Visit note: robotic lawn mower

The customer sells garden machines under its own name through dealers, who lay the boundary wire, set up the dock and do the servicing. It has wire and dock but no mower for large private lawns. It wants a battery mulching mower that works unattended inside the wire, about 3,000 a year. It sits in the upper middle of the market: cost counts, but a machine that comes back to the dealer costs the customer more.

What it has to do:
- Keep a lawn of 5,000 m² cut, day and night, with 7 hours of mowing on a charge.
- Work on slopes up to 40%.
- Cut at least 250 mm wide. The owner sets the height by hand, without tools, at least from 30 to 60 mm.
- Touch trees and garden furniture at working speed without harm to either.
- Stay outdoors all season in rain, mud and wet clippings: IP44.
- Meet EN 50636-2-107. The blade must stand within 2 s of a stop command or of the mower being lifted, and feet must be kept from it.

Limits:
- No more than 650 mm long and 560 mm wide, to pass between flower beds.
- Under 18 kg, because one person carries it.
- People will drag it backwards out of hedges. The grip at the rear must take 320 N.

Dock, which exists and will not change: an overhead arm with two sprung contacts, 180 mm apart across the mower, touches it 284 mm above the ground. Nothing else on the mower may stand that high. The dock supplies 29.4 V and 5 A.

Dealers want to reach the electronics and the batteries with ordinary hand tools. Processes and suppliers are open.

**Design reasoning**

**What the lawn and the slope ask for**

I start with area. At 30 m/min and a 290 mm cut the mower sweeps 0.29 × 30 × 60 = 522 m² an hour. The dock's 29.4 V suits seven lithium-ion cells in series. Two packs of 25.9 V and 7.5 Ah hold 388 Wh, and 15 Ah at 5 A takes at least 3 h to charge. Seven hours out and three in give about 17 h of mowing a day, or 8,800 m², 1.75 times the lawn. That leaves room for overlap and rain. Seven hours from 388 Wh allows an average draw of 55 W.

I budget 16.2 kg. On 40% the weight pulls downhill with 159 N × 0.371 = 59 N. On wheels of 260 mm diameter that is 59 × 0.13 / 2 = 3.8 N m each. A 42 mm brushless gearmotor with a 150:1 planetary gearbox gives 6.5 N m rated, 15 N m peak and 37 rpm, which is the 30 m/min.

**Two driven wheels and a nose that follows the ground**

Two driven rear wheels steer by their difference in speed, and two casters carry the nose. Four driven wheels would grip better, but they scrub the turf in every turn and double the drives, while two already have torque to spare.

The casters could sit on the tub itself. On uneven ground one would then hang free, and a hanging caster is my signal that the mower has been lifted. So they sit on a cross beam that rocks 6° each way, which lets each caster, 204 mm from the middle, rise or fall 21 mm.

The beam's material follows from the slope. I estimate the centre of mass 89 mm ahead of the axle and 132 mm high. Climbing 40%, the casters carry only about 17 N. A bright steel bar of 25 × 20 × 436 mm weighs 1.7 kg, far more than strength needs. Without that weight the nose load falls to about 8 N, roughly what the two casters weigh, and the lift sensors would start to report. So the bar stays solid.

Each caster stem can drop 5 mm in its bushes, which moves its magnet away from a Hall switch in the cap. Each caster has a single arm, on the outer side, which leaves the inner side open for grass to fall away.

**The blade and its height**

I choose one rigid four-armed star of 2 mm spring steel, turned directly by a 63 mm brushless motor at 3,000 rpm and 0.5 N m. Small swinging blades draw less power but need changing more often on a lawn this size. The price of the rigid star is better guarding. A comb on each side leaves 14 mm to the blade's tips, and one across the rear leaves about 8 mm. All their fingers go down to 25 mm, as low as the blade. Side combs that ended at 40 mm would pass over more grass, but a toe could reach the blade through the 15 mm below them.

For the height I compare swinging arms with a straight slide. Arms need a large flexible seal in the tub's floor. A round cup, turned to 75 mm, needs only a wiper and an O-ring. The motor stands in this cup, which is die-cast aluminium and leads its heat down into the blade's draught. The cup slides in an acetal guide, and an M10 × 1.5 screw beside it moves it from 25 to 70 mm in 30 turns. The thread's lead angle is about 3°, so it locks itself.

A hand can put 1.5 N m on the knob, which makes up to 1.5 kN in the thread. The brass nut therefore stops on a collar and a pinned washer of the screw itself, and this force never reaches the plastics.

The knob lies under a round hatch that also carries the stop button. Stop switch and hatch switch both lie in the coil circuit of the motors' relay, so nothing is driven while a hand is at the knob. The same circuit brakes the blade through a resistor, and the processor then shorts the windings.

**A shell that is the bumper**

A switched strip at the front would miss a tree that meets a fender. I float the whole shell on four rubber mounts of 4 N/mm each. At 0.5 m/s the mower carries 2.0 J, so the mounts give √(2 × 2.0 / 16,000) = 16 mm with about 250 N. Magnets in the shell move over Hall sensors in the lid.

The two rear mounts also carry the charging posts, stainless, 180 mm apart, with their tops at 284 mm. The next highest thing is the spine at about 280 mm. Off the dock the posts are dead.

**Making it at 3,000 a year**

The large plastic pieces carry many bosses, seats and ribs, which a thermoformed shell would need glued in. So they are injection moulded:
- The shell is ASA, 3 mm thick, for sun and gloss. It leaves its mould leaning forward by 13°, so that the nose can tuck under.
- The tub is PP-GF30 with 4 mm walls, because it carries everything. The lid is ABS on a foam seal squeezed by 30%.
- Rims, combs, caster carriers and handle brackets are PA6-GF30.
- Tyres and caster treads are moulded natural rubber. The tyre's flexible web is the only springing at the rear.

Most sheet pieces are laser cut, and bent where needed, so they need no tool of their own; the two curved grilles are pressed. Pins, posts, hubs and flanges are turned from bar.

Each drive bolts to the tub's side wall through an aluminium flange with its own 6001 bearing and lip seal. With 80 N on a wheel, 41 mm outside that bearing, the 12 mm shaft sees 80 × 41 / 170 = 19 MPa in bending. The peak torque gives 5.3 × 15,000 / 10³ = 80 MPa of shear in its 10 mm hexagon, where even mild steel yields only at about 135 MPa.

The rear grip is a stainless tube, 20 × 2 mm. If it bears only at the outer ends of its sleeves, 244 mm apart, 320 N in the middle gives 320 × 244 / 4 / 464 = 42 MPa.

**Leads, assembly and service**

A power board stands on bosses of the tub's floor with a processor board above it on spacers. A sensor board in the nose carries the pick-up coils for the wire. Battery, charging, motor and signal leads get plugs of different size. The blade motor's lead has a free loop for the 45 mm stroke, and the leads to the lid have 150 mm to spare so that it can be set aside.

The tub is filled from above with guide, boards, cutting unit, packs and lid, while the drives enter through its side walls. Then come front axle, combs, blade and rear frame from outside, then the wheels, and last the shell with its hatch. A dealer turns out the hatch, unscrews two posts and two discs, lifts the shell, removes the knob and twelve lid screws, and has boards and packs in front of him.

**Check against the brief**

- Lawn of 5,000 m²: met on paper, with 8,800 m² swept a day.
- Seven hours: 388 / 55 = 7.05 h, without margin, and not yet shown, because 55 W is what the packs allow and not what the mower draws. The draw of blade, wheels and electronics is to be added up before release. To be tested in thick grass.
- Slope of 40%: torque is met for the gradient, 3.8 against 6.5 N m. That leaves 2 × 2.7 / 0.13 = 42 N for rolling and for the combs' drag, which is to be measured. Grip is to be tested. Nose downhill the rear wheels carry only about 80 N, so holding 59 N needs a friction of 0.73, and wet grass may not give it. So each tyre has a row of 44 moulded studs, 2.5 mm high. Their tips keep within the 260 mm, because the wheel arches leave only about 4 mm around it. They are to be proved nose downhill on wet turf, which they will mark more. The 17 N on the casters uphill is thin too: the centre of mass is to be measured, and weight moved forward if it lies nearer the axle than 89 mm.
- Cut: met, 290 mm wide for 250 and 25 to 70 mm high for 30 to 60, set by hand.
- Bumping: 16 mm and 250 N by calculation for a bump from the front, to be tested. Missed for a push from the right side, and from either side while a caster is swung inward, because the shell then gives too little.
- Size: met, within 650 × 560 mm. The mower is about 585 × 505 mm, and about 530 mm wide while a caster swings out in a turn. If both flip outward as it reverses, they briefly reach 2 × (204 + 27 + 48) = 558 mm, so play and moulding tolerances must together stay under 2 mm. Swivels 4 mm further out would make that 566 mm, over the limit. Swung inward, the casters clear the bumper by about 6 mm while the shell is at rest. Mass: met at a budget of 16.2 kg against 18, and still if the built machine comes out half a kilogram heavier.
- Dock: met, 180 mm apart at 284 mm, though the spine comes within about 4 mm of that height.
- Handle: the tube is safe, at 42 MPa where 304 steel yields at about 205. The tub's fins could see about 160 × 57 / 170 = 54 MPa if they took the sideways lever alone. PP-GF30 breaks at about 80 MPa, and sooner at bolt holes or in summer heat. So the fins must become thicker, unless a sum shows that the bar takes enough of that lever, and the frame needs a pull test at 320 N.
- IP44 and EN 50636-2-107, with the 2 s stop, also on lifting, and the foot test: to be tested. I expect the blade to stand after about 1 s. A stop by the button is missed while a bump holds the shell aside.
- Service: met, with a deep 20 mm socket, hexagon keys and a cross-head screwdriver.
- Cost: not costed. Pieces, moulds and assembly are to be priced for 3,000 a year before release.

Not all the weak spots can stay. The side combs, as low as they must be for toes, drag in tall grass. The blade's tips run about 105 mm inside the mower's side, so a border stays uncut along walls; whether the customer can sell that is still to be asked. When a bump pushes the shell more than about 8 mm, the stop button stands beside its switch, so the bump signal must already have stopped the drives. Pushed from its right side, the shell gives only 4 to 10 mm before the button's guide meets the height knob. A flatter, sealed stop switch must therefore sit in the hatch and move with the button, with switch and guide both above the knob; the hatch then needs a flexible lead with a plug, or the shell could not be lifted off. Still to be worked out are how switch, guide and stroke share the 23 mm between the tops of knob and button, and how the lead lets the hatch turn and lift out. While a caster is swung inward, a push from the side brings the bumper against it after about 6 mm. The low middle part of the bumper must therefore become about 10 mm narrower on each side, which gives 6 + 10 = 16 mm.

**Stop button, bumper, handle fins and wet slopes come before release**

The model that follows still has the stop switch on the lid and the wide low part of the bumper. Both hold up its release. So do the tub's fins until they are thicker or a sum clears them, the sums of power draw and cost, and the slope until the studs have held the mower nose downhill on wet turf.

design.py (build123d, millimetres) builds the pieces and their assembly, and ends with product, the parts list, where each made piece names the folder of its shop programs. Its other words: bodies: what moves as one, the first standing still; joins: how the copies of a body hold; joints: a tree, each at 0 in the pose drawn; after: joints that move first; holds_by: the pair that keeps a setting, or hand, or load; lifted: off the floor for this move; stops: copies that meet at the end of a range; couples: gears, screws, belts and cables; followers: pushed along until they touch; rolls: how it runs on the floor; springs: their two ends; cables: drawn only; order: each copy with the way it comes from, and how far; show: about six seconds of the product at work; comes_out: pulls right out; along: threaded on before the wire is fixed; in_place: wound, tied or threaded where it sits; yearly: how many are made in a year; spec: the ratings, loads, sizes and flows of such a product; turn: leaves its place by turning; drives: what moves each axis; unit: two parts of one bought reducer or screw. Part 1 of 4:

FILE: design.py
import functools
import math
from bisect import bisect
from itertools import accumulate

from build123d import *


# The nose points to -x, the rear axle lies at x = 0; of two copies the first is the left one (-y).
SIDES = (-1, 1)
WALL, TRIM_WALL, DRAFT, BORE_DRAFT = 3, 2.5, 1, 0.6  # of the mouldings
PILOT = {3: 2.4, 3.5: 2.8, 4: 3.3, 4.2: 3.4, 4.8: 3.9}  # holes for screws that form their thread in plastics
CLEAR = {3: 3.4, 3.5: 4, 4: 4.5, 4.2: 4.8, 4.8: 5.5, 5: 5.5, 6: 6.6, 8: 8.5}
PITCH = {3: 0.5, 4: 0.7, 5: 0.8, 6: 1, 8: 1.25, 10: 1.5}

# Shell
FOOT = 25  # level from which the shell's forms rise, below every rim
DRAW = 13  # the shell leaves its mould leaning forward by this angle, so that the nose can tuck under
# rows: x at the foot, from y, to y, top, fullness of the arch
BONNET = ((-382, -148, 148, 231, 3), (-305, -157, 157, 237, 3.2), (-247, -165, 165, 251, 3.6), (-195, -170, 170, 261, 4), (-120, -178, 178, 268, 4.8),
          (-50, -188, 188, 269, 5.4), (35, -198, 198, 263, 5.6), (100, -202, 202, 254, 6), (200, -204, 204, 230, 6))
BONNET_NOSE = (105, 2.8)  # depth and fullness of the rounding
FRONT_FENDER = ((-392, 128, 256, 199, 3.2), (-335, 126, 260, 196, 3.4), (-285, 120, 274, 193, 3.8), (-230, 112, 280, 183, 4), (-165, 110, 278, 156, 4))
FRONT_FENDER_NOSE = (85, 2.8)
# rear fender: its side view (x, z), and how far that sinks toward the bonnet (y, at the front, at the crown, at the tail)
REAR_FENDER = [(-192, FOOT), (-189, 100), (-186, 152), (-179, 185), (-161, 214), (-131, 241), (-91, 262), (-55, 272), (-20, 275), (14, 272), (47, 263), (93, 240), (135, 208), (185, 135), (225, FOOT)]
REAR_FENDER_SINK = [(110, 2, 34, 20), (145, 2, 24, 13), (180, 1, 12, 6), (215, 0, 1, 0), (255, -1, -10, -7)]
VALLEY_R, CREASE_R = 12, 5
SKIRT_Y = 248  # the flat side, at the foot
SKIRT_BEND, SKIRT_TURN, SKIRT_R = (-150, 150), 22, 580  # from here it curves inward, toward the top and the tail
FRONT_ARCH = [(-371, 104), (-369, 142), (-356, 169), (-332, 178), (-303, 172), (-284, 160), (-268, 143)]
LOBE = [FRONT_ARCH[-1], (-246, 108), (-210, 82), (-151, 85), (-147, 88), (-146, 93), (-151, 145)]  # the skirt between the wheels
REAR_ARCH = [LOBE[-1], (-148, 168), (-138, 196), (-120, 222), (-92, 245), (-57, 260), (-20, 266), (14, 264), (47, 256), (93, 231), (125, 205)]
TAIL_EDGE = [(113, 0), (113, 60), (110, 125), (98, 175), (72, 210), (20, 245), (-30, 270)]
NOSE_RIM = [(108, 50), (133, 118), (270, 122)]  # y, z of the rim behind the bumper; it clears a caster that is swung round and rocked up
TAIL_RIB = [(-49, 269.5, 4), (-16, 266, 4), (47, 257, 4), (104, 243, 3)]  # x, z of its crown, half its width
TAIL_FACET, TAIL_FACET_Y = (12, 1.5), 165  # the bevelled band along the tail: its width and fall, and where it runs out
MOUNT_Y, FRONT_MOUNT_X, REAR_MOUNT_X = 90, -195, -20
FRONT_WELL_Z, REAR_WELL_Z, WELL_D, WELL_RIM_R = 254, 256, 40, 2  # floors of the four round openings
MOUNT_KEY = (20, 3, 5)  # two such ribs under each floor keep the mount's hexagon from turning
HATCH_X, HATCH_Z, HATCH_D = -107, 268, 112
HATCH_R = HATCH_D / 2 - 0.4
LEDGE_Z, HATCH_WAY_D = 262, 99  # seat and opening under the hatch
HATCH_LUG, HATCH_LUG_R, HATCH_TURN, HATCH_LIFT = (16, 3), 54, 90, 80  # a bayonet: a quarter turn, then it lifts out
HATCH_SKIRT_R, HATCH_SKIRT_SPAN = 49.7, 250
HATCH_FOAM, HATCH_FOAM_R, HATCH_FOAM_SPAN = (4, 5), 52.5, 140  # two strips on the ledge press the lugs up and keep the hatch set
HATCH_POINTER = (14, 7, 2.5)  # it lines up with the tail rib when the hatch is locked
HATCH_MAGNET = (19, 28, 246)  # from the hatch's axis
DRAIN_R = 52  # the hatch's well drains through the bayonet's rear notch onto the rain sensor
TRIM_GAP, PAD, PAD_T, GRILLE_GLUE = 0.3, 1.5, 6, 0.15  # trim stands off the shell on pads
GRILLE_SLOTS = [(190, 23, 91), (160, 21, 84), (129, 18, 76), (99, 14, 69), (72, 12, 63)]  # height on the nose, width, outer end
GRILLE_IN, GRILLE_T, GRILLE_HOLE, GRILLE_PITCH = 10.5, 0.8, 4, 6
GRILLE_CAMS = [(5, 0), (10, 20), (20, 35)]  # outward and upward angles of the three gangs of punches
SPINE = [(-159, 279, 16), (-216, 280, 16), (-266, 278, 17), (-325, 265, 18)]
SPINE_DRAW, SPINE_SCREW_X = 22, (-205, -262, -328)
BADGE_TOP, BADGE_TILT = (-335, 0, 265), 15
BADGE = [(-27, -34), (22, -23), (31, 0), (22, 23), (-27, 34)]
NOSE_RIB = [(-394, 50, 12), (-406, 100, 12), (-414, 137, 12), (-418, 175, 12), (-412, 205, 12), (-395, 228, 12), (-366, 246, 12), (-345, 253, 12)]
NOSE_RIB_SCREWS = (114, 176)
BUMPER_FACE = [(0, 43), (112, 44), (126, 54), (136, 90), (152, 101), (222, 111), (251, 112), (251, 132), (124, 128), (110, 75), (68, 73), (60, 62), (0, 62)]  # y, height on the nose
BUMPER_KEEL = (48, 4)  # the V under the nose rib: width and rise
BUMPER_SKIRT = [(156, 103), (157, 93), (251, 104)]  # the wing is open below, so that a caster can swing and rock up behind its skirt
BUMPER_PLAN = [(-400, 0), (-398, 55), (-392, 105), (-389, 136), (-395, 160), (-404, 187), (-404, 213), (-393, 238), (-376, 256)]
BUMPER_SCREWS = [(88, 56, 5), (198, 122, 6.5)]  # y, height on the nose, thickness of the pad
BUMP_SENSOR = (-130, 95)
BUMP_MAGNET_Z, BUMP_OFFSET = 247, 6  # the sensor sits behind its magnet, where the field changes fastest
SIDE_PLATE_T = 0.8
SHELL_GATE_X = -290  # the pad that the sprue stands on, under the spine

# Stop button and the fittings on top
BUTTON_D, BUTTON_H, BUTTON_TOP, BUTTON_TRAVEL = 44, 12, 275, 4
BUTTON_STEM_D, BUTTON_STEM_Z, POCKET_Z = 8, 245, 256
STOP_SWITCH_H, PLUNGER_TOP, PLUNGER_TRAVEL = 5, 240, 5  # it lies low, so that fingers pass round the height knob
SPRING_D, SPRING_WIRE, SPRING_FREE = 20, 1.1, 26
GRIP_R, GRIP_SPAN, GRIP_W, GRIP_H = 49, 86, 11, 10
POST_D, POST_H, POST_HEX, POST_HEX_H, POST_DIMPLE = 18, 26, 20, 4, 1.5
POST_THREAD, POST_DRILL = 15, 20.5  # M6
POST_DISC_D, POST_DISC_T, POST_SLEEVE_D = 40, 2, 8
DISC_D, DISC_T = 37, 4
DISC_STUD, DISC_KEY = 8.4, (4, 3)  # M6
BUFFER_HEX, BUFFER_WAIST, BUFFER_H, BUFFER_PLATE, BUFFER_STUD, BUFFER_NUT = 19, 13, 20, 3, 18, 6  # 4 N/mm each in shear: the shell gives 16 mm at full speed
TERMINAL_T = 0.8

# Tub and lid
TUB_PLAN = [(96, 160), (-70, 160), (-205, 128), (-325, 95)]
TUB_WALL, TUB_CORNER, TUB_DRAFT = 4, 22, 1.5
FLOOR_RIB, FLOOR_RIB_X, FLOOR_RIB_Y = (2.6, 6), (-172, -140, -60, -14), 72
FLOOR_Z, RIM_Z, RIM_W = 88, 180, 13
SHELF_X, SHELF_Z = -205, 152  # the floor steps up over the front beam
SEAL_T, SEAL_EDGES, SEAL_GAP, SEAL_GROOVE = 4, (-2, 3), 1.6, 1.2  # closed-cell EPDM foam in a groove of the rim, squeezed by 30%
LID_PIN_D, LID_PIN_Y = 5, 168  # two pins on the rim locate the lid
LID_RIB, LID_RIB_X, MOUNT_RING = (2, 12), (-150, -75), 14
LID_Z, LID_TOP, LID_NOSE_Z, LID_SLOPE_X = RIM_Z + SEAL_GAP, 228, 204, 54
LID_SCREWS = [(104, 112), (58, 168), (-58, 168), (-150, 149.3), (-262, 120.6), (-333, 48)]
SCREEN_AT, SCREEN, SCREEN_MID = (77, 0, 205), (30, 84), 1.5
SCREEN_BACK, SCREEN_PLAY = (17, 74), 0.6  # its back locates it in the window; the sealing tape has 4.5 mm of land all round
COVER_PIN, COVER_KNUCKLE_Y, COVER_OPEN, HINGE_PIN = (101, 191), 30, 173, (2, 12)
SENSOR_D, SENSOR_H, SENSOR_GROOVE = 10, 10, (1.9, 1.2)  # the groove takes an O-ring of 1.5
GROMMET_AT, VENT_AT, SWITCH_Y, RADIO_AT = (34, MOUNT_Y), (-250, 0), 92, (-12, 0)
PACK, PACK_X, PACK_Y = (58, 134, 70), 57, 77
PACK_PAD, PACK_PAD_Y, PACK_PAD_FITTED = (40, 30, 6), 19, 4  # between pack and clamp, so that no metal touches a pack
PACK_TOP = FLOOR_Z + TUB_WALL + PACK[2]
CLAMP_Z = PACK_TOP + PACK_PAD_FITTED
CLAMP, CLAMP_SCREW_X = (46, 226, 3), (44, 70)
BOARD_T = 1.6
POWER_BOARD, POWER_AT, POWER_HOLES = (64, 272), (-58, 0, 108), (27, 131)
MAIN_BOARD, STACK_HOLES, STACK_H = (64, 100), (27, 45), 30
SENSOR_BOARD, SENSOR_AT, SENSOR_HOLES, COIL_Y = (34, 150), (-298, 0, 163), (12, 45), 64
PACK_PLUGS, CHARGE_PLUG_AT = {"left pack": (24, -88), "right pack": (24, 71)}, (26, 112)
MOTOR_PLUGS, BLADE_PLUG_AT = {"left wheel": (-3, -128), "right wheel": (-3, 128)}, (-3, -87)
STOP_PLUGS, SWITCH_PLUG_AT, POWER_LINK, MAIN_LINK = {"stop": (-25, 70), "hatch": (-25, 81)}, (-27, 92), (0, 58), (0, 34)
MAIN_PLUGS = {"left bump": (-25, -16), "right bump": (-25, 20), "radio": (25, -30), "screen": (25, -14), "rain": (25, 16)}
NOSE_PLUG_AT, HANDLE_PLUG_AT = (-25, 2), (25, 2)
WIRE_PLUG_AT, LIFT_PLUGS = (11, 0), {"left lift": (11, -17), "right lift": (11, 17)}
POWER_PLUG, CHARGE_PLUG, MOTOR_PLUG, BLADE_PLUG = (10, 10, 20), (5.4, 10, 20), (18, 10, 20), (22, 10, 20)
SIGNAL_PLUG, NOSE_PLUG, SWITCH_PLUG, STOP_PLUG, LINK_PLUG = (6, 12, 10), (6, 17, 10), (6, 7.4, 10), (7, 8, 16), (51, 9, 14)

# Rear drives
AXLE_Z, WHEEL_Y, WHEEL_TURN = 130, 203, 12.27  # WHEEL_Y: the tyre's inner side; WHEEL_TURN: a stud stands on the ground
TYRE_D, TYRE_W, TYRE_BORE, LUGS, LUG_H, LUG_W = 260, 45, 229, 22, 6, 8  # TYRE_D and LUG_H: from the tips of the studs
STUD_D, STUD_H = 7, 2.5  # one row round the middle, where the mould parts
WEB_Z, WEB_T, WEB_BORE, RIM_WALL = 24, 6, 172, 4  # the tyre's flexible web and the rim that carries it
WHEEL_DISC_D, WHEEL_DISC_Z, WHEEL_SCREW_R, WHEEL_SCREWS = 215, 43, 96, 8
WHEEL_RIBS, WHEEL_RIB, HUB_CAP_D = 16, (26, 85, 6, 2), 40  # rib: from radius, to radius, width, height
CAP_SEAT, CAP_CATCH = WHEEL_DISC_Z - 1.5, WHEEL_DISC_Z - WALL - 6.1  # the hub cap's underside and its barbs
SHAFT_D, SHAFT_HEX, HUB_Z = 12, 10, (1, 27, 31)  # hub: mouth, end of the hexagon, outer face
GEAR_Y, GEAR_D, GEAR_L, MOTOR_L, GEAR_PCD, GEAR_RATIO = 166, 42, 56, 72, 35, 150
FLANGE_D, FLANGE_PCD, SPIGOT_D, FLANGE_WAY, FLANGE_Z = 78, 66, 48, 20, (8, 14, 24, 33)  # flange: seat, plate, nose, snout
WHEEL_BEARING, LIP_SEAL = (12, 28, 8), (12, 22, 7)
SEAL_LEAD = 2.75  # the cone of 20 degrees, from 10 to 12, over which a lip seal goes onto its shaft (DIN 3760)

# Cutting unit, measured up from the blade
BLADE_X, CUT_Z, CUT_RANGE = -150, 45, (25, 70)
BLADE_D, BLADE_T, BLADE_TIP, BLADE_ROOT, BLADE_PCD, BLADE_BEVEL, BLADE_LAND = 290, 2, 22, 40, 30, 25, 0.3
BLADE_HUB_D, BLADE_HUB_Z, BLADE_PILOT, BLADE_SHAFT = 44, (13, 18), 16, 10
SET_SCREW_TURN, SET_SCREW_Z, SET_SCREW_R = 45, 7.5, 15
CUP_D, CUP_Z, CUP_SKIRT_Z, CUP_BORE, ARM_D, ARM_H = 75, (20, 131), 14, 67, 22, 14
CUP_STOCK, CUP_DRAFT, CUP_BOSS_Z, CUP_GATE = 0.3, 0.5, 15, (39.5, 26)  # the gate is trimmed off a flat land on the rim
FLAG_R, FLAG_W, GAUGE_R = 81, 16, 73  # a distance sensor on the processor board reads the height off this flag, for the screen
HUB_CONE_Z = 11
BLADE_MOTOR, BLADE_MOTOR_PCD, BLADE_MOTOR_PILOT = (63, 70), 54, 1.5
COLLAR_Z, GUIDE_SCREW_R, GUIDE_SCREW_TURN, CUP_PLAY = 104, 52, 15, 0.3
GLAND_D, GLAND_H, GUIDE_SPIGOT, WIPER = 79.7, 3.6, 1.5, (83, 7)  # the O-ring of 3 is squeezed by 17 to 27% over the cup's play
GLAND_Z = COLLAR_Z - GUIDE_SPIGOT - GLAND_H
WIPER_PLATE, WIPER_PLATE_T, WIPER_PLATE_PLAY = (80, 92), 0.8, 0.3  # it lies flush in the tub's floor and holds the wiper in its seat
WIPER_SCREW_R, WIPER_EAR_R, WIPER_BOSS_Z, WIPER_Z = 47.5, 7.5, COLLAR_Z - 0.5, FLOOR_Z + WIPER_PLATE_T
GUIDE_T, GUIDE_EAR, GUIDE_GUSSET = 4, 16, (3, 24)
ARM_LOW = CUT_RANGE[0] + CUP_Z[1] - ARM_H
GUIDE_H = ARM_LOW - 1 - COLLAR_Z
LEAD_R, LEAD_TURN, LEAD_D, LEAD_Z, LEAD_JOURNAL = 53, -25, 10, 134, 8
LEAD_TOP = CUT_RANGE[1] + CUP_Z[1]
LEAD_NUT = (15, ARM_H)
KNOB_D, KNOB_HUB_D, KNOB_Z, KNOB_H = 25, 14, 231.5, 20
KNOB_BORE, KNOB_WEB, KNOB_FLAT = 12, 3.5, (3, 10)  # the flat: from the axis, long
CROSS_PIN = (3, 16)
LEAD_SEAT, LEAD_TAP, LEAD_RELIEF, LEAD_COLLAR = 8, (9, 12.5), 2.5, (12, ARM_LOW - LEAD_Z)
LEAD_FOOT, LEAD_THREAD, LEAD_END = (7, LEAD_SEAT + 0.3), LEAD_TOP - LEAD_Z, KNOB_Z + KNOB_BORE - LEAD_Z
LEAD_PIN_Z, LEAD_BUSH_Z = LEAD_TOP + 3.2, LEAD_TOP + 8
COMB_X, COMB_Y, COMB_FINGERS, COMB_PITCH, COMB_Z = -127, 161, 12, 13, (70, CUT_RANGE[0])  # COMB_Z: roots and tips of the fingers
COMB_SCREW_Y, COMB_SCREW_X = 114, (-58, 0, 58)
REAR_COMB_X, REAR_COMB_FINGERS, REAR_COMB_Z = 5, 25, (50, CUT_RANGE[0])  # it closes the way to the blade between the wheels
REAR_COMB_FOOT, REAR_COMB_SCREWS = (-16, 38), [(11, y) for y in (-130, -52, 52, 130)]

# Front beam and casters
BEAM_X, BEAM_Z, BEAM, BEAM_ROCK, BEAM_STOP_Y = -232, 126, (25, 20), 6, 90
BRACKET_T, BRACKET_R, BRACKET_GAP, EYE_R, BRACKET_SCREW_X, BRACKET_SCREW_Y = 4, 4, 27.4, 11, (-34, 19), 32
PIN_D, BUSH, CLIP_GROOVE = 12, (12, 14, 9, 20), (11.5, 1.1)
PIN_R = PIN_D / 2 - 0.025
SWIVEL_X, SWIVEL_Y, TRAIL = -339, 204, 27  # with both casters swung outward the mower stays within 560
CARRIER_Z, CARRIER_W, CARRIER_NOSE_R = (106, 131, 146), 28, 18  # underside, top at the caster, top at the root
CARRIER_COLLAR_Z, CARRIER_BOSS_D, CAP_D, CAP_TOP = 136, 21, 28, 158
CAP_BEAD, CAP_BEAD_Z = 0.3, 2.5  # the bead that snaps the cap onto its boss
CARRIER_FIN = (40, 4)
CAP_ROOM, CAP_GRIP = 15, 0.4  # the soft cap is so much smaller than the sensor in it
STEM_DROP, LIFT_MAGNET, LIFT_SENSOR = 5, (6, 3), (11, 10)  # a caster that leaves the ground drops away from the Hall switch in its cap
LIFT_LEAD_Z, LIFT_GROMMET, TIE_Y = 151, (-258, 60), 135
CASTER_D, CASTER_W, CASTER_SIDE_D, CASTER_PCD = 96, 52, 86, 60
FORK_T, FORK_W, FORK_Y, FORK_Z, FORK_EYE = 3, 29, 30, 99.5, 17  # FORK_Y, FORK_Z: its inner faces
CASTER_BEARING, CASTER_BEARING_Z, TREAD_BORE, STEM_HOLE = (8, 22, 7), 15, 81, 10.2
CASTER_SEAT_D = CASTER_BEARING[1] - 0.06  # bored after moulding

GUARD_PLAN, GUARD_Z = [(-280, 122), (-335, 122), (-366, 78)], (94, SHELF_Z - 0.5)
GUARD_SCREWS, GUARD_BOSS_Z, GUARD_DRAIN = [(-301, 80), (-314, 22)], 142, (-340, 50)

# Rear frame
BAR_X, BAR_Z, BAR_D, BAR_WALL, BAR_END = 149, 127, 20, 2, 122
CHEEK = [(110, 159), (141, 152), (160, 142), (165, 124), (159, 108), (110, 104)]
CHEEK_Y, LUG_Y, LUG_T, LUG_DRAFT = (68, 84), 68, 4.5, 0.6
LUG_BOLTS = [(119, 117), (119, 146)]
BAR_PIN_Y = 113
HANDLE_LEAD_Y, HANDLE_GROMMET_Z = -50, 171  # the bar is the electrode of a touch sensor
CHEEK_GROOVES, CHEEK_GROOVE, BOSS_BLEND = [(114, 130), (134, 156)], (4, 1.2), 7  # from x to x; width and depth
SCRAPER_L, SCRAPER_H, SCRAPER_DROOP = 102, 16, 10
SCRAPER_PLAN = [(7, -1), (10, 58), (13, 68), (13, SCRAPER_L - WALL)]
SCRAPER_PLUG = 24

PULL = Vector(-math.sin(math.radians(DRAW)), 0, math.cos(math.radians(DRAW)))
PUSH = PULL.cross(Vector(0, 1, 0))  # out of the nose
SPINE_PULL = Vector(-math.sin(math.radians(SPINE_DRAW)), 0, math.cos(math.radians(SPINE_DRAW)))
NOSE = Plane(Vector(-400, 0, 130) - PULL * 130, (0, -1, 0), PUSH)
SKIRT = Plane((0, SKIRT_Y, FOOT)).rotated((DRAFT, 0, 0))
SLOPE = Plane(SCREEN_AT, (1, 0, -1), (1, 0, 1))
UP, DOWN = Vector(0, 0, 1), Vector(0, 0, -1)
FLIP = Rot(180, 0, 0)
LOW = (Align.CENTER, Align.CENTER, Align.MIN)


def tan(degrees):
    return math.tan(math.radians(degrees))


def polar(radius, degrees, z=0):
    return Vector(radius * math.cos(math.radians(degrees)), radius * math.sin(math.radians(degrees)), z)


def circle_of(radius, count, z=0, first=0):
    return [polar(radius, first + 360 / count * k, z) for k in range(count)]


def corners(x, y):
    return [Vector(i * x, j * y) for i in SIDES for j in SIDES]


def peg(d, high, at=(0, 0, 0), way=UP, draft=DRAFT):
    """A boss or a cored hole: d across at its root, narrowing along its way."""
    plane = Plane(at, z_dir=way)
    return Solid.make_cone(d / 2, d / 2 - high * tan(draft), high, plane) if draft else Solid.make_cylinder(d / 2, high, plane)


def rod(d, long, at=(0, 0, 0), way=UP):
    return peg(d, long, at, way, 0)


def pilot(screw, deep, at, way):
    """The cored hole for a screw that forms its thread."""
    return peg(PILOT[screw], deep, at, way, BORE_DRAFT)


def sleeve(d, bore, high, at=(0, 0, 0), way=UP, draft=DRAFT):
    """A ring wall that thins from its root."""
    return peg(d, high, at, way, draft).cut(peg(bore, high, at, way, -draft))


def turned(*outline):
    """The solid that an outline of (radius, z) sweeps round z."""
    with BuildPart() as piece:
        with BuildSketch(Plane.XZ):
            Polygon(*outline, align=None)
        revolve(axis=Axis.Z)
    return piece.part


def both(shape):
    return [shape, shape.mirror(Plane.XZ)]


def mirrored(points):
    """A whole outline from its half (x, y) on the right side."""
    return [*points, *[(x, -y) for x, y in points[::-1] if y]]


# ---------------------------------------------------------------- shell and trim

def along(rows, x):
    """The row at x, on smooth curves through the given rows."""
    k = min(max(bisect([r[0] for r in rows], x) - 1, 0), len(rows) - 2)
    a, b, before, after = rows[k], rows[k + 1], rows[max(k - 1, 0)], rows[min(k + 2, len(rows) - 1)]
    h = b[0] - a[0]
    t = (x - a[0]) / h
    return [(1 + 2 * t) * (1 - t) ** 2 * a[i] + t * t * (3 - 2 * t) * b[i] + t * (1 - t) ** 2 * h * (b[i] - before[i]) / (b[0] - before[0])
            + t * t * (t - 1) * h * (after[i] - a[i]) / (after[0] - a[0]) for i in range(1, len(a))]


def spaced(fine, count):
    """Points at even steps along a finely divided line."""
    run = [0, *accumulate(math.dist(a, b) for a, b in zip(fine, fine[1:]))]
    spots = [(min(bisect(run, s := run[-1] * k / (count - 1)), len(run) - 1) - 1, s) for k in range(count)]
    return [[a + (b - a) * (s - run[i]) / (run[i + 1] - run[i]) for a, b in zip(fine[i], fine[i + 1])] for i, s in spots]


def arch(half, high, n, count, draft=1.5):
    """Points (across, up) of a section that rises with draft; n: 2 is an ellipse, 6 nearly square."""
    fine = []
    for k in range(601):
        c, s = math.cos(k * math.pi / 600), math.sin(k * math.pi / 600)
        size = (abs(c) ** n + abs(s) ** n) ** (-1 / n)
        fine.append(((half - tan(draft) * high * s * size) * c * size, high * s * size))
    return spaced(fine, count)


@functools.cache
def arches(rows, nose, lean, stations, points):
    """The sections of a form with a rounded nose, at even steps along its crown."""
    (depth, power), rise = nose, rows[0][3] - FOOT
    crown = [(rows[0][0] + depth * (1 - (1 - (k / 500) ** power) ** (1 / power)), k / 500 * rise) for k in range(40, 501)]
    sections = []
    for x, risen in spaced([*crown, (rows[-1][0], rise)], stations):
        y0, y1, top, n = along(rows, x)
        outline = arch((y1 - y0) / 2 * risen / rise, (top - FOOT) * risen / rise, n, points)
        sections.append([Vector(x - tan(lean) * up, (y0 + y1) / 2 + across, FOOT + up) for across, up in outline])
    return sections


def lofted(sections, wall=0):
    """The solid through open sections, each closed by a line; with wall, the room that far inside it."""
    wires, last, end = [], len(sections) - 1, len(sections[0]) - 1
    for i, points in enumerate(sections):
        moved = []
        for j, p in enumerate(points):
            out = (sections[min(i + 1, last)][j] - sections[max(i - 1, 0)][j]).cross(points[min(j + 1, end)] - points[max(j - 1, 0)])
            moved.append(p + out.normalized() * wall)
        if i in (0, last):
            flat = (points[end // 2] - points[0]).cross(points[end] - points[0]).normalized()
            moved = [p - flat * (p - moved[end // 2]).dot(flat) for p in moved]
        wires.append(Wire([Edge.make_spline(moved, parameters=list(range(end + 1))), Edge.make_line(moved[end], moved[0])]))
    return Solid.make_loft(wires)


def rib(rows, deep, n, wall=0):
    """A rounded rib in the middle plane; rows: x and z of its crown, half its width."""
    crown, sections = Edge.make_spline([(x, 0, z) for x, z, _ in rows]), []
    for k in range(15):
        out = (crown % (k / 14)).cross(Vector(0, 1, 0))
        half = along([(i / (len(rows) - 1), r[2]) for i, r in enumerate(rows)], k / 14)[0]
        sections.append([crown @ (k / 14) + Vector(0, across, 0) + out * (up - deep) for across, up in arch(half, deep, n, 19, 4)])
    return lofted(sections, wall)


@functools.cache
def bonnet(wall=0):
    return lofted(arches(BONNET, BONNET_NOSE, DRAW, 36, 33), wall)


@functools.cache
def front_fender(wall=0):
    return lofted(arches(FRONT_FENDER, FRONT_FENDER_NOSE, 0, 26, 27), wall)


@functools.cache
def rear_fender(wall=0):
    line, sections = Edge.make_spline([(x, 0, z) for x, z in REAR_FENDER]), []
    for y, *sinks in REAR_FENDER_SINK:
        sink = list(zip((0.2, 0.48, 0.68), sinks))
        sections.append([line @ (t := k / 32) + Vector(0, y, 0) - (line % t).cross(Vector(0, 1, 0)) * along(sink, min(max(t, 0.2), 0.68))[0] for k in range(33)])
    return lofted(sections, wall)


@functools.cache
def outboard(wall=0):
    """All that lies beyond the right skirt."""
    up = SKIRT.x_dir * math.sin(math.radians(SKIRT_TURN)) + SKIRT.z_dir * math.cos(math.radians(SKIRT_TURN))
    with BuildPart() as beyond:
        with BuildSketch(Plane(SKIRT.from_local_coords((SKIRT_BEND[0], -wall, SKIRT_BEND[1] - FOOT)), up, up.cross(SKIRT.y_dir))):
            with BuildLine():
                flat = Line((-400, 0), (0, 0))
                bend = JernArc(flat @ 1, (1, 0), SKIRT_R - wall, -30)
                Polyline(bend @ 1, ((bend @ 1).X, 80), (-400, 80), flat @ 0)
            make_face()
        extrude(amount=450, both=True)
    return beyond.part


@functools.cache
def skin(wall=0):
    """The right half of bonnet and fenders, to just past the middle, blended where they meet."""
    fenders = front_fender(wall).fuse(rear_fender(wall)).cut(outboard(wall))
    half = (bonnet(wall).fuse(fenders) & Solid.make_box(580 + wall, 320, 300, Plane((-450, -12 - wall, FOOT + 10 - wall)))).solid()
    seams = [e for e in half.edges() if (e @ 0.5).Z > 150 and (e @ 0.5).Y > 5 and (e @ 0.5).X < 125 and e.length > 100]
    half = half.fillet(VALLEY_R + wall, [e for e in seams if (e @ 0.5).Y < 190])
    return half.fillet(CREASE_R - wall, [e for e in half.edges() if (e @ 0.5).Z > 240 and (e @ 0.5).Y > 200 and (e @ 0.5).X < 100])


def on_skin(point, way):
    """Where a line through the point leaves the shell's outside along way."""
    hits = [p for form in (bonnet(), front_fender()) for p, _ in form.find_intersection_points(Axis(point, way))]
    return max(hits, key=way.dot)


@functools.cache
def spine_seats():
    return [on_skin((x, 0, 255), SPINE_PULL) + SPINE_PULL * PAD for x in SPINE_SCREW_X]


@functools.cache
def nose_rib_seats():
    return [on_skin(NOSE.from_local_coords((0, high)), PUSH) + PUSH * PAD for high in NOSE_RIB_SCREWS]


@functools.cache
def bumper_seats():
    return [on_skin(NOSE.from_local_coords((-y, high)), PUSH) + PUSH * PAD for y, high, _ in BUMPER_SCREWS]


def nose_pads():
    """Seat and thickness of the right half's pads on the nose."""
    return [(seat, PAD_T) for seat in nose_rib_seats()] + [(seat, row[2]) for seat, row in zip(bumper_seats(), BUMPER_SCREWS)]


def shell_gate():
    return on_skin((SHELL_GATE_X, 0, 240), PULL) + PULL * (PAD + 0.2)


def pad(seat, way, draft, deep=4.5):
    """A flat seat for a screw or its boss on a curved wall."""
    with BuildPart() as block:
        with BuildSketch(Plane(seat - way * deep, (0, 1, 0), way)):
            Rectangle(*[8.6 + 2 * deep * tan(draft)] * 2)
        extrude(amount=deep, taper=draft)
    return block.part


def wells(wall=0):
    """The sunk seats of the hatch and of the mounts; their sides open wider than the shell leans in its mould."""
    flare = DRAW + 1.5
    seats = [(HATCH_D + 1.5 - 2 * (HATCH_Z - LEDGE_Z) * tan(flare), (HATCH_X, 0, LEDGE_Z)), (WELL_D, (FRONT_MOUNT_X, MOUNT_Y, FRONT_WELL_Z)), (WELL_D + 3, (REAR_MOUNT_X, MOUNT_Y, REAR_WELL_Z))]
    return [peg(d + 1.55 * wall, 25, Vector(at) - UP * wall, UP, -flare) for d, at in seats]


def mount_keys():
    """The ribs under the right side's wells, on the flats of the mounts."""
    (long, thick, high), keys = MOUNT_KEY, []
    for x, z in ((FRONT_MOUNT_X, FRONT_WELL_Z), (REAR_MOUNT_X, REAR_WELL_Z)):
        for side in SIDES:
            with BuildPart() as key:
                with BuildSketch(Plane((x, MOUNT_Y + side * (BUFFER_HEX + thick + 0.1) / 2, z - WALL + 0.5), (1, 0, 0), DOWN)):
                    Rectangle(long, thick)
                with BuildSketch(Plane((x, MOUNT_Y + side * (BUFFER_HEX + thick + 0.1) / 2, z - WALL - high), (1, 0, 0), DOWN)):
                    Rectangle(long - 2 * (high + 0.5) * tan(DRAW + 2), thick - 0.2)
                loft()
                chamfer(key.edges().filter_by(Axis.X).group_by(Axis.Z)[0], 0.8)
            keys.append(key.part)
    return keys


def hatch_notches():
    """The bayonet's two notches in the ledge, fore and aft."""
    with BuildPart() as notches:
        for z, reach, play in ((LEDGE_Z + 0.5, HATCH_LUG_R + 0.4, 0.4), (LEDGE_Z - WALL - 0.5, HATCH_LUG_R + 0.4 + (WALL + 1) * tan(DRAW + 1.5), 0.5)):
            with BuildSketch(Plane((HATCH_X, 0, z))):
                Rectangle(2 * reach, HATCH_LUG[0] + play)
        loft()
    return notches.part


def hatch_stops():
    """Two pins under the ledge: a lug meets the first when the hatch is locked, the second when it is free."""
    beside = HATCH_LUG[0] / 2 + 2.25
    return [peg(4, 4, Vector(HATCH_X + x, y, LEDGE_Z - WALL) + PULL, -PULL) for x, y in ((beside, HATCH_LUG_R - 0.5), (HATCH_LUG_R - 0.5, beside))]


def tail_facet():
    """What the bevel takes off the right half's tail."""
    (wide, fall), edge, sections = TAIL_FACET, Edge.make_spline([(x, -y) for x, y in TAIL_EDGE[:0:-1]] + TAIL_EDGE), []
    for rim in [p for k in range(22, 49, 2) if -25 < (p := edge @ (k / 48)).Y < TAIL_FACET_Y + 10]:
        sink = fall if rim.Y < TAIL_FACET_Y - 15 else -fall
        crease, low = (on_skin((x, rim.Y, 200), UP) - UP * down for x, down in ((rim.X - wide, min(sink, 0)), (rim.X, sink)))
        start, end = crease + (crease - low) / 2, low + (low - crease) / 2
        sections.append(Wire.make_polygon([start, end, end + UP * 12, start + UP * 4]))
    return Solid.make_loft(sections)


def lobe():
    """The skirt's lower edge between the wheels; the side plate has the same."""
    with BuildLine() as edge:
        Line(*LOBE[:2])
        ThreePointArc(*LOBE[1:4])
        ThreePointArc(*LOBE[3:6])
        Line(*LOBE[5:])
    return edge.edges()


def shell_rims():
    """What is taken off the right half's rims: wheel arches, nose and tail."""
    with BuildPart() as arches_cut:
        with BuildSketch(Plane.XZ.offset(-300)):
            with BuildLine():
                Spline(*FRONT_ARCH)
                add(lobe())
                Spline(*REAR_ARCH)
                Polyline(REAR_ARCH[-1], (140, REAR_ARCH[-1][1]), (140, 0), (FRONT_ARCH[0][0] - 2, 0), FRONT_ARCH[0])
            make_face()
        extrude(amount=95)
        add(Solid.make_box(400, 200, 150, Plane((-170, 100, 180))).cut(outboard(2 * WALL + 1)), mode=Mode.SUBTRACT)
    with BuildPart() as nose:
        with BuildSketch(Plane.YZ.offset(-450)):
            Polygon((-10, 0), (270, 0), *NOSE_RIM[::-1], (-10, NOSE_RIM[0][1]), align=None)
        extrude(amount=150)
    with BuildPart() as tail:
        with BuildSketch():
            with BuildLine():
                edge = Spline(*[(x, -y) for x, y in TAIL_EDGE[:0:-1]], *TAIL_EDGE)
                Polyline(edge @ 1, (300, 270), (300, -270), edge @ 0)
            make_face()
        extrude(amount=320)
    return [arches_cut.part, nose.part, tail.part]


def nose_openings():
    """The right half's grille slots and the trim's screw holes."""
    with BuildPart() as slots:
        with BuildSketch(NOSE.offset(15)):
            for high, wide, end in GRILLE_SLOTS:
                with Locations((-(GRILLE_IN + end) / 2, high)):
                    SlotOverall(end - GRILLE_IN + 1, wide + 1)
                with Locations((0.5 - GRILLE_IN, high)):  # the inner ends run square into the nose rib
                    Rectangle(wide, wide + 1, align=(Align.MAX, Align.CENTER))
        extrude(amount=-65, taper=DRAFT)
    return [*slots.solids(), *[rod(CLEAR[3.5], 14, seat + PUSH, -PUSH) for seat in nose_rib_seats() + bumper_seats()]]


@functools.cache
def shell_outside():
    pads = [pad(shell_gate(), PULL, 11, 3)] + [pad(seat, SPINE_PULL, 11) for seat in spine_seats()] + [pad(seat, PUSH, 2) for seat in nose_rib_seats() + bumper_seats()]
    sunk = skin().cut(*wells()).solid()
    rims = [e for e in sunk.edges() for x, z in ((FRONT_MOUNT_X, FRONT_WELL_Z), (REAR_MOUNT_X, REAR_WELL_Z))
            if all(math.dist((p.X, p.Y), (x, MOUNT_Y)) < WELL_D and p.Z > z + 1 for p in (e @ 0, e @ 0.5, e @ 1))]
    return sunk.fillet(WELL_RIM_R, rims).cut(tail_facet()).fuse(rib(TAIL_RIB, 6, 2.4), *pads)


@functools.cache
def shell_voids():
    """The room inside the right half, less its pads and bosses; the holes in the top; the rims."""
    pads = [pad(seat - SPINE_PULL * PAD_T, -SPINE_PULL, 11) for seat in spine_seats()]
    reliefs = []
    for seat, thick in nose_pads():
        with BuildPart() as ramp:
            with BuildSketch(Plane(seat + PUSH * (10 - thick + 5 * tan(0.6)) - PULL * 5, PUSH, PULL)):
                Rectangle(20, 7.4)
            extrude(amount=70, taper=-0.6)
        pads.append(ramp.part)
        if thick < PAD_T:  # room for the screw's head in the slanting wall
            with BuildPart() as relief:
                with BuildSketch(Plane(seat - PUSH * (thick + 1.8) + PULL * 4, PUSH, -PULL)):
                    Rectangle(4, 7.2)
                extrude(amount=20, taper=-0.6)
            reliefs.append(relief.part)
    magnet = Vector(*BUMP_SENSOR, BUMP_MAGNET_Z)
    pads.append(peg(14.6, 24, magnet + PULL * 24, -PULL).cut(rod(10.1, 5, magnet, PULL), peg(7, 20, magnet, PULL)))
    holes = [peg(HATCH_WAY_D, 12, (HATCH_X, 0, LEDGE_Z + 2), DOWN, -DRAW - 1.5).fuse(hatch_notches())]
    holes += [rod(d, 12, Vector(x, y, z - WALL / 2) - PULL * 6, PULL) for d, x, y, z in ((8.5, FRONT_MOUNT_X, MOUNT_Y, FRONT_WELL_Z), (9, REAR_MOUNT_X, MOUNT_Y, REAR_WELL_Z))]
    holes += [rod(4.8, 12, seat - SPINE_PULL * PAD_T / 2 - PULL * 6, PULL) for seat in spine_seats()]
    holes.append(rib([(max(x, TAIL_RIB[0][0] + 3), z - WALL - 0.4, half - 1.8) for x, z, half in TAIL_RIB], 6, 2.4))  # the hollow under the tail rib
    return [skin(WALL).cut(*wells(WALL)).cut(*pads, *mount_keys()).fuse(*reliefs), *holes, *shell_rims()]


def whole(half):
    """Both sides of a piece from what lies right of the middle."""
    left, right = both(half.split(Plane.XZ, Keep.BOTTOM))
    return left.fuse(right)


def less(solid, voids):
    for void in voids:
        solid = solid.cut(void)
    return solid


def make_shell():
    with BuildPart() as shell:
        add(whole(less(shell_outside(), shell_voids()).cut(*nose_openings())))
        add(hatch_stops())
    return shell.part


def spine_form(wall=0):
    """The rib along the bonnet with the badge block at its front."""
    top = Plane(BADGE_TOP).rotated((0, -BADGE_TILT, 0))
    with BuildPart() as badge:
        for down, grow in ((wall, -wall), (48, 2 - wall)):
            with BuildSketch(Plane(top.origin - SPINE_PULL * down, top.x_dir, top.z_dir)):
                Polygon(*BADGE, align=None)
                offset(amount=grow + 0.01, kind=Kind.INTERSECTION)
        loft()
        if not wall:
            fillet([e for e in badge.edges() if e.center().Z > 235], 1.5)
    end = Plane((HATCH_X - HATCH_D / 2 - 1.5, 0, HATCH_Z), (0, 1, 0), (1, 0, tan(SPINE_DRAW + 4))).offset(-wall)  # the end leans with the mould's draw
    return rib(SPINE[::-1], 34, 2.4, wall).split(end, Keep.BOTTOM).fuse(badge.part)


def screw_bosses(seats, way, high):
    return [peg(8.4, high, seat + way * high, -way).cut(pilot(3.5, high, seat, way)) for seat in seats]


@functools.cache
def spine_voids():
    return [spine_form(TRIM_WALL).cut(*screw_bosses(spine_seats(), SPINE_PULL, 30)), bonnet(-TRIM_GAP)]


def make_spine():
    with BuildPart() as spine:
        add(less(spine_form(), spine_voids()))
    return spine.part


def nose_rib_form(wall=0):
    return rib(NOSE_RIB, 30, 2.6, wall)


@functools.cache
def nose_rib_voids():
    """Its room, the bonnet, and the ends, where it butts on the badge block and the bumper."""
    front = Plane(BADGE_TOP).rotated((0, -BADGE_TILT, 0)).from_local_coords((BADGE[0][0] - 2.4, 0))
    badge = Solid.make_box(60, 80, 120, Plane(front + Vector(0, -40, 0) - SPINE_PULL * 60, Vector(0, 1, 0).cross(SPINE_PULL), SPINE_PULL))
    bumper = Solid.make_box(80, 60, 120, Plane(NOSE.from_local_coords((-40, BUMPER_FACE[-1][1] - 57.5, -60)), NOSE.x_dir, PUSH + PULL * tan(-1.5)))
    return [nose_rib_form(TRIM_WALL).cut(*screw_bosses(nose_rib_seats(), PUSH, 22)), bonnet(-TRIM_GAP), badge, bumper]


def make_nose_rib():
    with BuildPart() as nose_rib:
        add(less(nose_rib_form(), nose_rib_voids()[::-1]))
    return nose_rib.part


def bumper_keel(wall=0):
    (wide, rise), (low, top) = BUMPER_KEEL, (BUMPER_FACE[0][1], BUMPER_FACE[-1][1])
    with BuildPart() as keel:
        for high, proud in ((low + wall + 4, -1.5), (low + wall + 7, rise), (top - wall - 5, rise), (top - wall - 2, -1.5)):
            with BuildSketch(Plane.XY.offset(NOSE.from_local_coords((0, high, (BUMPER_PLAN[0][0] - NOSE.from_local_coords((0, high)).X) / PUSH.X)).Z)):
                Polygon((-proud, 0), (1.6, wide / 2), (2.2, wide / 2), (2.2, -wide / 2), (1.6, -wide / 2), align=None)
        loft(ruled=True)
    return keel.part.moved(Pos(BUMPER_PLAN[0][0] + wall, 0))


@functools.cache
def bumper_form(wall=0):
    with BuildPart() as plan:
        with BuildSketch(Plane((wall, 0, 0))):
            with BuildLine():
                front = Spline(*[(x, -y) for x, y in BUMPER_PLAN[:0:-1]], *BUMPER_PLAN)
                Polyline(front @ 1, (-250, BUMPER_PLAN[-1][1]), (-250, -BUMPER_PLAN[-1][1]), front @ 0)
            make_face()
        extrude(amount=200)
    with BuildPart() as bumper:
        with BuildSketch(NOSE.offset(-75 - wall)) as face:
            half = BUMPER_FACE[1:4] + (BUMPER_SKIRT if wall else BUMPER_FACE[4:7]) + BUMPER_FACE[7:-1]
            Polygon(*half, *[(-y, high) for y, high in half[::-1]], align=None)
            offset(amount=0.8 - wall, kind=Kind.INTERSECTION)
            fillet(face.vertices(), 7 - wall)
        extrude(amount=110, taper=0.7)
        add(plan.part, mode=Mode.INTERSECT)
        front = max(bumper.faces(), key=lambda f: f.area * (f.center().X < -380))
        fillet(front.edges(), 4.5 - wall)
        add(bumper_keel(wall))
    return bumper.part


@functools.cache
def bumper_voids():
    """Of the right half: its room, the shell, and the cut at the tip of the wing."""
    tip = Solid.make_box(80, 60, 100, Plane((FRONT_ARCH[0][0] - 1, 222, 70)))
    return [bumper_form(TRIM_WALL + 0.3).cut(*screw_bosses(bumper_seats(), PUSH, 22)), tip, skin(-TRIM_GAP)]


def make_bumper():
    with BuildPart() as bumper:
        add(whole(less(bumper_form().split(Plane.XZ.offset(6), Keep.BOTTOM), bumper_voids())))
    return bumper.part


@functools.cache
def grille_holes():
    """Centres and ways of the right side's perforation; each hole is pierced by the gang that stands squarest to it."""
    spots, step = [], GRILLE_PITCH * math.sqrt(3) / 2
    for high, wide, end in GRILLE_SLOTS:
        rows = round(wide / step)
        for row in range(rows):
            ys = [GRILLE_IN + GRILLE_PITCH * (k + 0.5 + row % 2 / 2) for k in range(int((end - GRILLE_IN) / GRILLE_PITCH))]
            spots += [(-y, high + step * (row - (rows - 1) / 2)) for y in ys if y < end - 2]
    middle = bonnet(WALL + GRILLE_GLUE + GRILLE_T / 2).faces().sort_by(SortBy.AREA)[-1]
    hits = [max(middle.find_intersection_points(Axis(NOSE.from_local_coords(spot), PUSH)), key=lambda hit: hit[0].dot(PUSH)) for spot in spots]
    cams = [Vector(-1, 0, 0).rotate(Axis.Y, up).rotate(Axis.Z, -out) for out, up in GRILLE_CAMS]
    return [(at, max(cams, key=lambda cam: abs(cam.dot(normal)))) for at, normal in hits]


def grille_outline():
    (top, top_w, top_end), (low, low_w, low_end) = GRILLE_SLOTS[0], GRILLE_SLOTS[-1]
    return [(4 - GRILLE_IN, top + top_w / 2 + 6), (-top_end - 8, top + top_w / 2 + 6), (-low_end - 6, low - low_w / 2 - 6), (4 - GRILLE_IN, low - low_w / 2 - 6)]


@functools.cache
def make_right_grille():
    with BuildPart() as blank:
        with BuildSketch(NOSE.offset(15)) as outline:
            Polygon(*grille_outline(), align=None)
            fillet(outline.vertices(), 5)
        extrude(amount=-70)
    with BuildPart() as grille:
        add((blank.part & bonnet(WALL + GRILLE_GLUE)).cut(bonnet(WALL + GRILLE_GLUE + GRILLE_T)))
        add([rod(GRILLE_HOLE, 4, at - way * 2, way) for at, way in grille_holes()], mode=Mode.SUBTRACT)
    return grille.part


def make_left_grille():
    with BuildPart() as grille:
        add(make_right_grille().mirror(Plane.XZ))
    return grille.part


def make_side_plate():
    with BuildPart() as plate:
        with BuildSketch():
            with BuildLine():
                add(lobe())
                Line(LOBE[-1], LOBE[0])
            make_face()
        extrude(amount=SIDE_PLATE_T, dir=UP)
    return plate.part


def arc_strip(radius, wide, span, middle=0):
    """A piece of a ring about the origin, with radial ends."""
    with BuildSketch() as strip:
        with BuildLine():
            inner, outer = (CenterArc((0, 0), radius + side * wide / 2, middle - span / 2, span) for side in SIDES)
            Line(inner @ 0, outer @ 0)
            Line(inner @ 1, outer @ 1)
        make_face()
    return strip.sketch


def make_hatch():
    """Its origin lies on its axis, level with the lawn."""
    under, catch, (wide, thick), (long, across, high) = HATCH_Z - TRIM_WALL, LEDGE_Z - WALL, HATCH_LUG, HATCH_POINTER
    with BuildPart() as lugs:  # the edge that leads under the ledge is ramped
        with BuildSketch(Plane.XZ.offset(1 - HATCH_SKIRT_R + 1.5)):
            Polygon((-wide / 2, catch - thick), (wide / 2, catch - thick), (wide / 2, catch - 1.8), (wide / 2 - 6, catch), (-wide / 2, catch), align=None)
        extrude(amount=HATCH_LUG_R - HATCH_SKIRT_R + 2.5, dir=(0, 1, 0), taper=BORE_DRAFT)
        add(rod(2 * HATCH_SKIRT_R - 2, HATCH_Z), mode=Mode.SUBTRACT)
    with BuildPart() as hatch:
        with BuildSketch(Plane.XY.offset(under)):
            Circle(HATCH_R)
        extrude(amount=TRIM_WALL)
        fillet(hatch.faces().sort_by(Axis.Z)[-1].edges(), 1)
        with BuildSketch(Plane.XY.offset(under)):
            add(arc_strip(HATCH_SKIRT_R - TRIM_WALL / 2, TRIM_WALL, HATCH_SKIRT_SPAN))
        extrude(amount=catch - thick - under, dir=UP, taper=DRAFT)
        add([lugs.part, lugs.part.rotate(Axis.Z, 180)])
        add(peg(BUTTON_D + 7, under - POCKET_Z + TRIM_WALL, (0, 0, under), DOWN))
        add(peg(BUTTON_D + 2, HATCH_Z - POCKET_Z, (0, 0, HATCH_Z), DOWN), mode=Mode.SUBTRACT)
        add(peg(13, BUTTON_TOP - TRIM_WALL - BUTTON_TRAVEL - POCKET_Z, (0, 0, POCKET_Z)))  # the button's guide and stop
        add(peg(13, POCKET_Z - BUTTON_STEM_Z, (0, 0, POCKET_Z), DOWN))
        add([peg(BUTTON_STEM_D + 0.3, 20, (0, 0, POCKET_Z - 1), way, -BORE_DRAFT) for way in (UP, DOWN)], mode=Mode.SUBTRACT)
        add([rod(3, 5, at, DOWN) for at in circle_of(17, 2, POCKET_Z + 1)], mode=Mode.SUBTRACT)  # drains
        add(peg(14.4, under - HATCH_MAGNET[2], (*HATCH_MAGNET[:2], under), DOWN))
        add([rod(10.1, 5, HATCH_MAGNET), peg(9, under - HATCH_MAGNET[2], HATCH_MAGNET)], mode=Mode.SUBTRACT)
        add(hatch_grip())
        add(hatch_grip(TRIM_WALL), mode=Mode.SUBTRACT)
        for z, shrink in ((HATCH_Z - 0.5, 1), (HATCH_Z + high, 0.4)):
            with BuildSketch(Plane((HATCH_R - 1.2, 0, z))):
                Polygon((shrink - 1, -across / 2 * shrink), (shrink - 1, across / 2 * shrink), (-long / 2, across / 2 * shrink), (-long * (1 + shrink) / 2, 0), (-long / 2, -across / 2 * shrink), align=None)
        loft()
    return hatch.part


def make_hatch_foam():
    """Drawn free; the hatch squeezes it by 30%."""
    with BuildPart() as foam:
        with BuildSketch():
            add(arc_strip(HATCH_FOAM_R, HATCH_FOAM[0], HATCH_FOAM_SPAN, 90))
        extrude(amount=HATCH_FOAM[1], dir=UP)
    return foam.part


def hatch_grip(wall=0):
    with BuildPart() as grip:
        with BuildSketch(Plane.XY.offset(HATCH_Z - (TRIM_WALL + 0.5 if wall else 0.5))):
            with BuildLine():
                line = CenterArc((0, 0), GRIP_R, 180 - GRIP_SPAN / 2, GRIP_SPAN)
            SlotArc(line, GRIP_W - 2 * wall + 1)
        extrude(amount=GRIP_H + 0.5, taper=6)
        fillet(grip.faces().sort_by(Axis.Z)[-1].edges(), 4 - wall)
    return grip.part


def make_stop_button():
    """Its origin lies in the middle of its top."""
    with BuildPart() as button:
        with BuildSketch(Plane.XY.offset(-BUTTON_H)):
            Circle(BUTTON_D / 2)
        extrude(amount=BUTTON_H, taper=DRAFT)
        fillet(button.faces().sort_by(Axis.Z)[-1].edges(), 3)
        add(peg(BUTTON_D - 4.6, BUTTON_H - TRIM_WALL, (0, 0, -BUTTON_H)), mode=Mode.SUBTRACT)
        add(peg(BUTTON_STEM_D + 0.1, BUTTON_TOP - TRIM_WALL - BUTTON_STEM_Z, (0, 0, -TRIM_WALL), DOWN, BORE_DRAFT))
        add(pilot(3.5, BUTTON_TOP - TRIM_WALL - BUTTON_STEM_Z, (0, 0, BUTTON_STEM_Z - BUTTON_TOP), UP), mode=Mode.SUBTRACT)
    return button.part


def make_button_spring():
    with BuildPart() as spring:
        add(sleeve(SPRING_D, SPRING_D - 2 * SPRING_WIRE, BUTTON_TOP - TRIM_WALL - POCKET_Z, draft=0))
    return spring.part

def make_charging_post():
    with BuildPart() as post:
        with BuildSketch():
            RegularPolygon(POST_HEX / 2, 6, major_radius=False)
        extrude(amount=POST_HEX_H)
        add(turned((0, 0), (POST_D / 2, 0), (POST_D / 2, POST_H - 1), (POST_D / 2 - 1, POST_H), (POST_DIMPLE, POST_H), (0, POST_H - POST_DIMPLE)))
        add(turned((0, 0), (3.4, 0), (3, 0.4), (3, POST_THREAD), (2.5, POST_THREAD), (2.5, POST_DRILL - 1.5), (0, POST_DRILL)), mode=Mode.SUBTRACT)
    return post.part


def make_post_disc():
    with BuildPart() as disc:
        with BuildSketch():
            Circle(POST_DISC_D / 2)
            Circle(POST_SLEEVE_D / 2 + 0.1, mode=Mode.SUBTRACT)
        extrude(amount=POST_DISC_T)
    return disc.part


def make_mount_disc():
    r, (key, deep) = DISC_D / 2, DISC_KEY
    with BuildPart() as disc:
        add(turned((0, -DISC_STUD), (2.4, -DISC_STUD), (3, 0.6 - DISC_STUD), (3, 0), (r, 0), (r, DISC_T - 0.5), (r - 0.5, DISC_T), (0, DISC_T)))
        add(Pos(0, 0, DISC_T) * turned((0, 0), (0, -deep - 2.2), (key / 2, -deep - 1), (key / 2, 0)), mode=Mode.SUBTRACT)
        with BuildSketch(Plane.XY.offset(DISC_T)):
            RegularPolygon(key / 2, 6, major_radius=False)
        extrude(amount=-deep, mode=Mode.SUBTRACT)
    return disc.part


# ---------------------------------------------------------------- tub, lid and what they carry

def tub_outline(grow=0):
    with BuildSketch() as outline:
        Polygon(*mirrored(TUB_PLAN), align=None)
        fillet(outline.vertices(), TUB_CORNER)
        if grow:
            offset(amount=grow)
    return outline.sketch


def tub_form(wall=0):
    """The tub's outside, or the room in it."""
    with BuildPart() as step:
        with BuildSketch(Plane.XZ):
            Polygon((SHELF_X + wall, SHELF_Z + wall), (-400, SHELF_Z + wall), (-400, 0), (SHELF_X + wall + (SHELF_Z + wall) * tan(TUB_DRAFT), 0), align=None)
        extrude(amount=200, both=True)
    with BuildPart() as form:
        with BuildSketch(Plane.XY.offset(RIM_Z)):
            add(tub_outline(-wall))
        extrude(amount=-(RIM_Z - FLOOR_Z - wall), taper=TUB_DRAFT)
        add(step.part, mode=Mode.SUBTRACT)
        fillet(form.faces().sort_by(Axis.Z)[0].edges(), 6 - wall)
    return form.part


LID_SCREW_AT = [Vector(x, side * y) for side in SIDES for x, y in LID_SCREWS]
GUIDE_SCREW_AT = [Vector(BLADE_X, 0) + at for at in circle_of(GUIDE_SCREW_R, 3, first=GUIDE_SCREW_TURN)]
WIPER_SCREW_AT = [Vector(BLADE_X, 0) + at for at in circle_of(WIPER_SCREW_R, 3)]
LEAD_AT = Vector(BLADE_X, 0) + polar(LEAD_R, LEAD_TURN)
COMB_SCREW_AT = [Vector(COMB_X + x, side * COMB_SCREW_Y) for side in SIDES for x in COMB_SCREW_X]
REAR_COMB_SCREW_AT = [Vector(REAR_COMB_X + x, y) for x, y in REAR_COMB_SCREWS]
LID_PIN_AT = [Vector(0, side * LID_PIN_Y) for side in SIDES]
LIFT_GROMMETS_AT = [Vector(LIFT_GROMMET[0], side * LIFT_GROMMET[1], SHELF_Z) for side in SIDES]
HANDLE_GROMMET = Plane((TUB_PLAN[0][0] - (RIM_Z - HANDLE_GROMMET_Z) * tan(TUB_DRAFT), HANDLE_LEAD_Y, HANDLE_GROMMET_Z), (0, 1, 0), (1, 0, -tan(TUB_DRAFT)))
BRACKET_SCREW_AT = [Vector(BEAM_X + x, side * BRACKET_SCREW_Y) for side in SIDES for x in BRACKET_SCREW_X]
GUARD_SCREW_AT = [Vector(x, side * y, GUARD_BOSS_Z) for side in SIDES for x, y in GUARD_SCREWS]
BEAM_STOP_Z = BEAM_Z + BEAM[1] / 2 / math.cos(math.radians(BEAM_ROCK)) + (BEAM_STOP_Y + 7) * tan(BEAM_ROCK)


def boss(d, at, root, top, screw, deep):
    """A screw boss that stands up (or hangs) from the level root to the level top."""
    way = UP if top > root else DOWN
    return peg(d + 2 * abs(top - root) * tan(DRAFT), abs(top - root), (at.X, at.Y, root), way).cut(pilot(screw, deep, (at.X, at.Y, top), -way))


def drive_seat():
    """The ring and the four bosses on the tub's right side that take a drive flange, and their holes."""
    face, out = Vector(0, GEAR_Y + FLANGE_Z[0], AXLE_Z), Vector(0, 1, 0)
    screws = [face + Vector(at.X, 0, at.Y) for at in circle_of(FLANGE_PCD / 2, 4, first=45)]
    solids = [peg(SPIGOT_D + 9.4, 16.5, face - out * 16.5, out, 0.6), *[peg(10.3, 16.5, at - out * 16.5, out, 0.6) for at in screws]]
    holes = [peg(SPIGOT_D + 0.5, 22, face, -out, BORE_DRAFT), rod(SPIGOT_D + 6, 1.6, face, -out), *[pilot(4.8, 15.5, at, -out) for at in screws]]
    return solids, holes


def tub_lug():
    """The fin on the rear wall that takes the right handle bracket, with a raised seat at each bolt."""
    with BuildPart() as lug:
        with BuildSketch(Plane((TUB_PLAN[0][0] + 13, LUG_Y - 3, RIM_Z))):
            Rectangle(36, LUG_T)
        extrude(amount=-(RIM_Z - LUG_BOLTS[0][1] + 9), taper=LUG_DRAFT)
        add([peg(12, 3, (x, LUG_Y - 3, z), (0, 1, 0), 5) for x, z in LUG_BOLTS])
        add([rod(CLEAR[5], 8, (x, LUG_Y, z), (0, -1, 0)) for x, z in LUG_BOLTS], mode=Mode.SUBTRACT)
    return lug.part


def wiper_plate_outline(grow=0):
    """A disc with an ear for each screw."""
    with BuildSketch() as outline:
        Circle(WIPER_PLATE[1] / 2 + grow)
        with PolarLocations(WIPER_SCREW_R, len(WIPER_SCREW_AT)):
            Circle(WIPER_EAR_R + grow)
        fillet([v for v in outline.vertices() if abs(Vector(v).length - WIPER_PLATE[1] / 2 - grow) < 0.01], 3 - grow)
    return outline.sketch
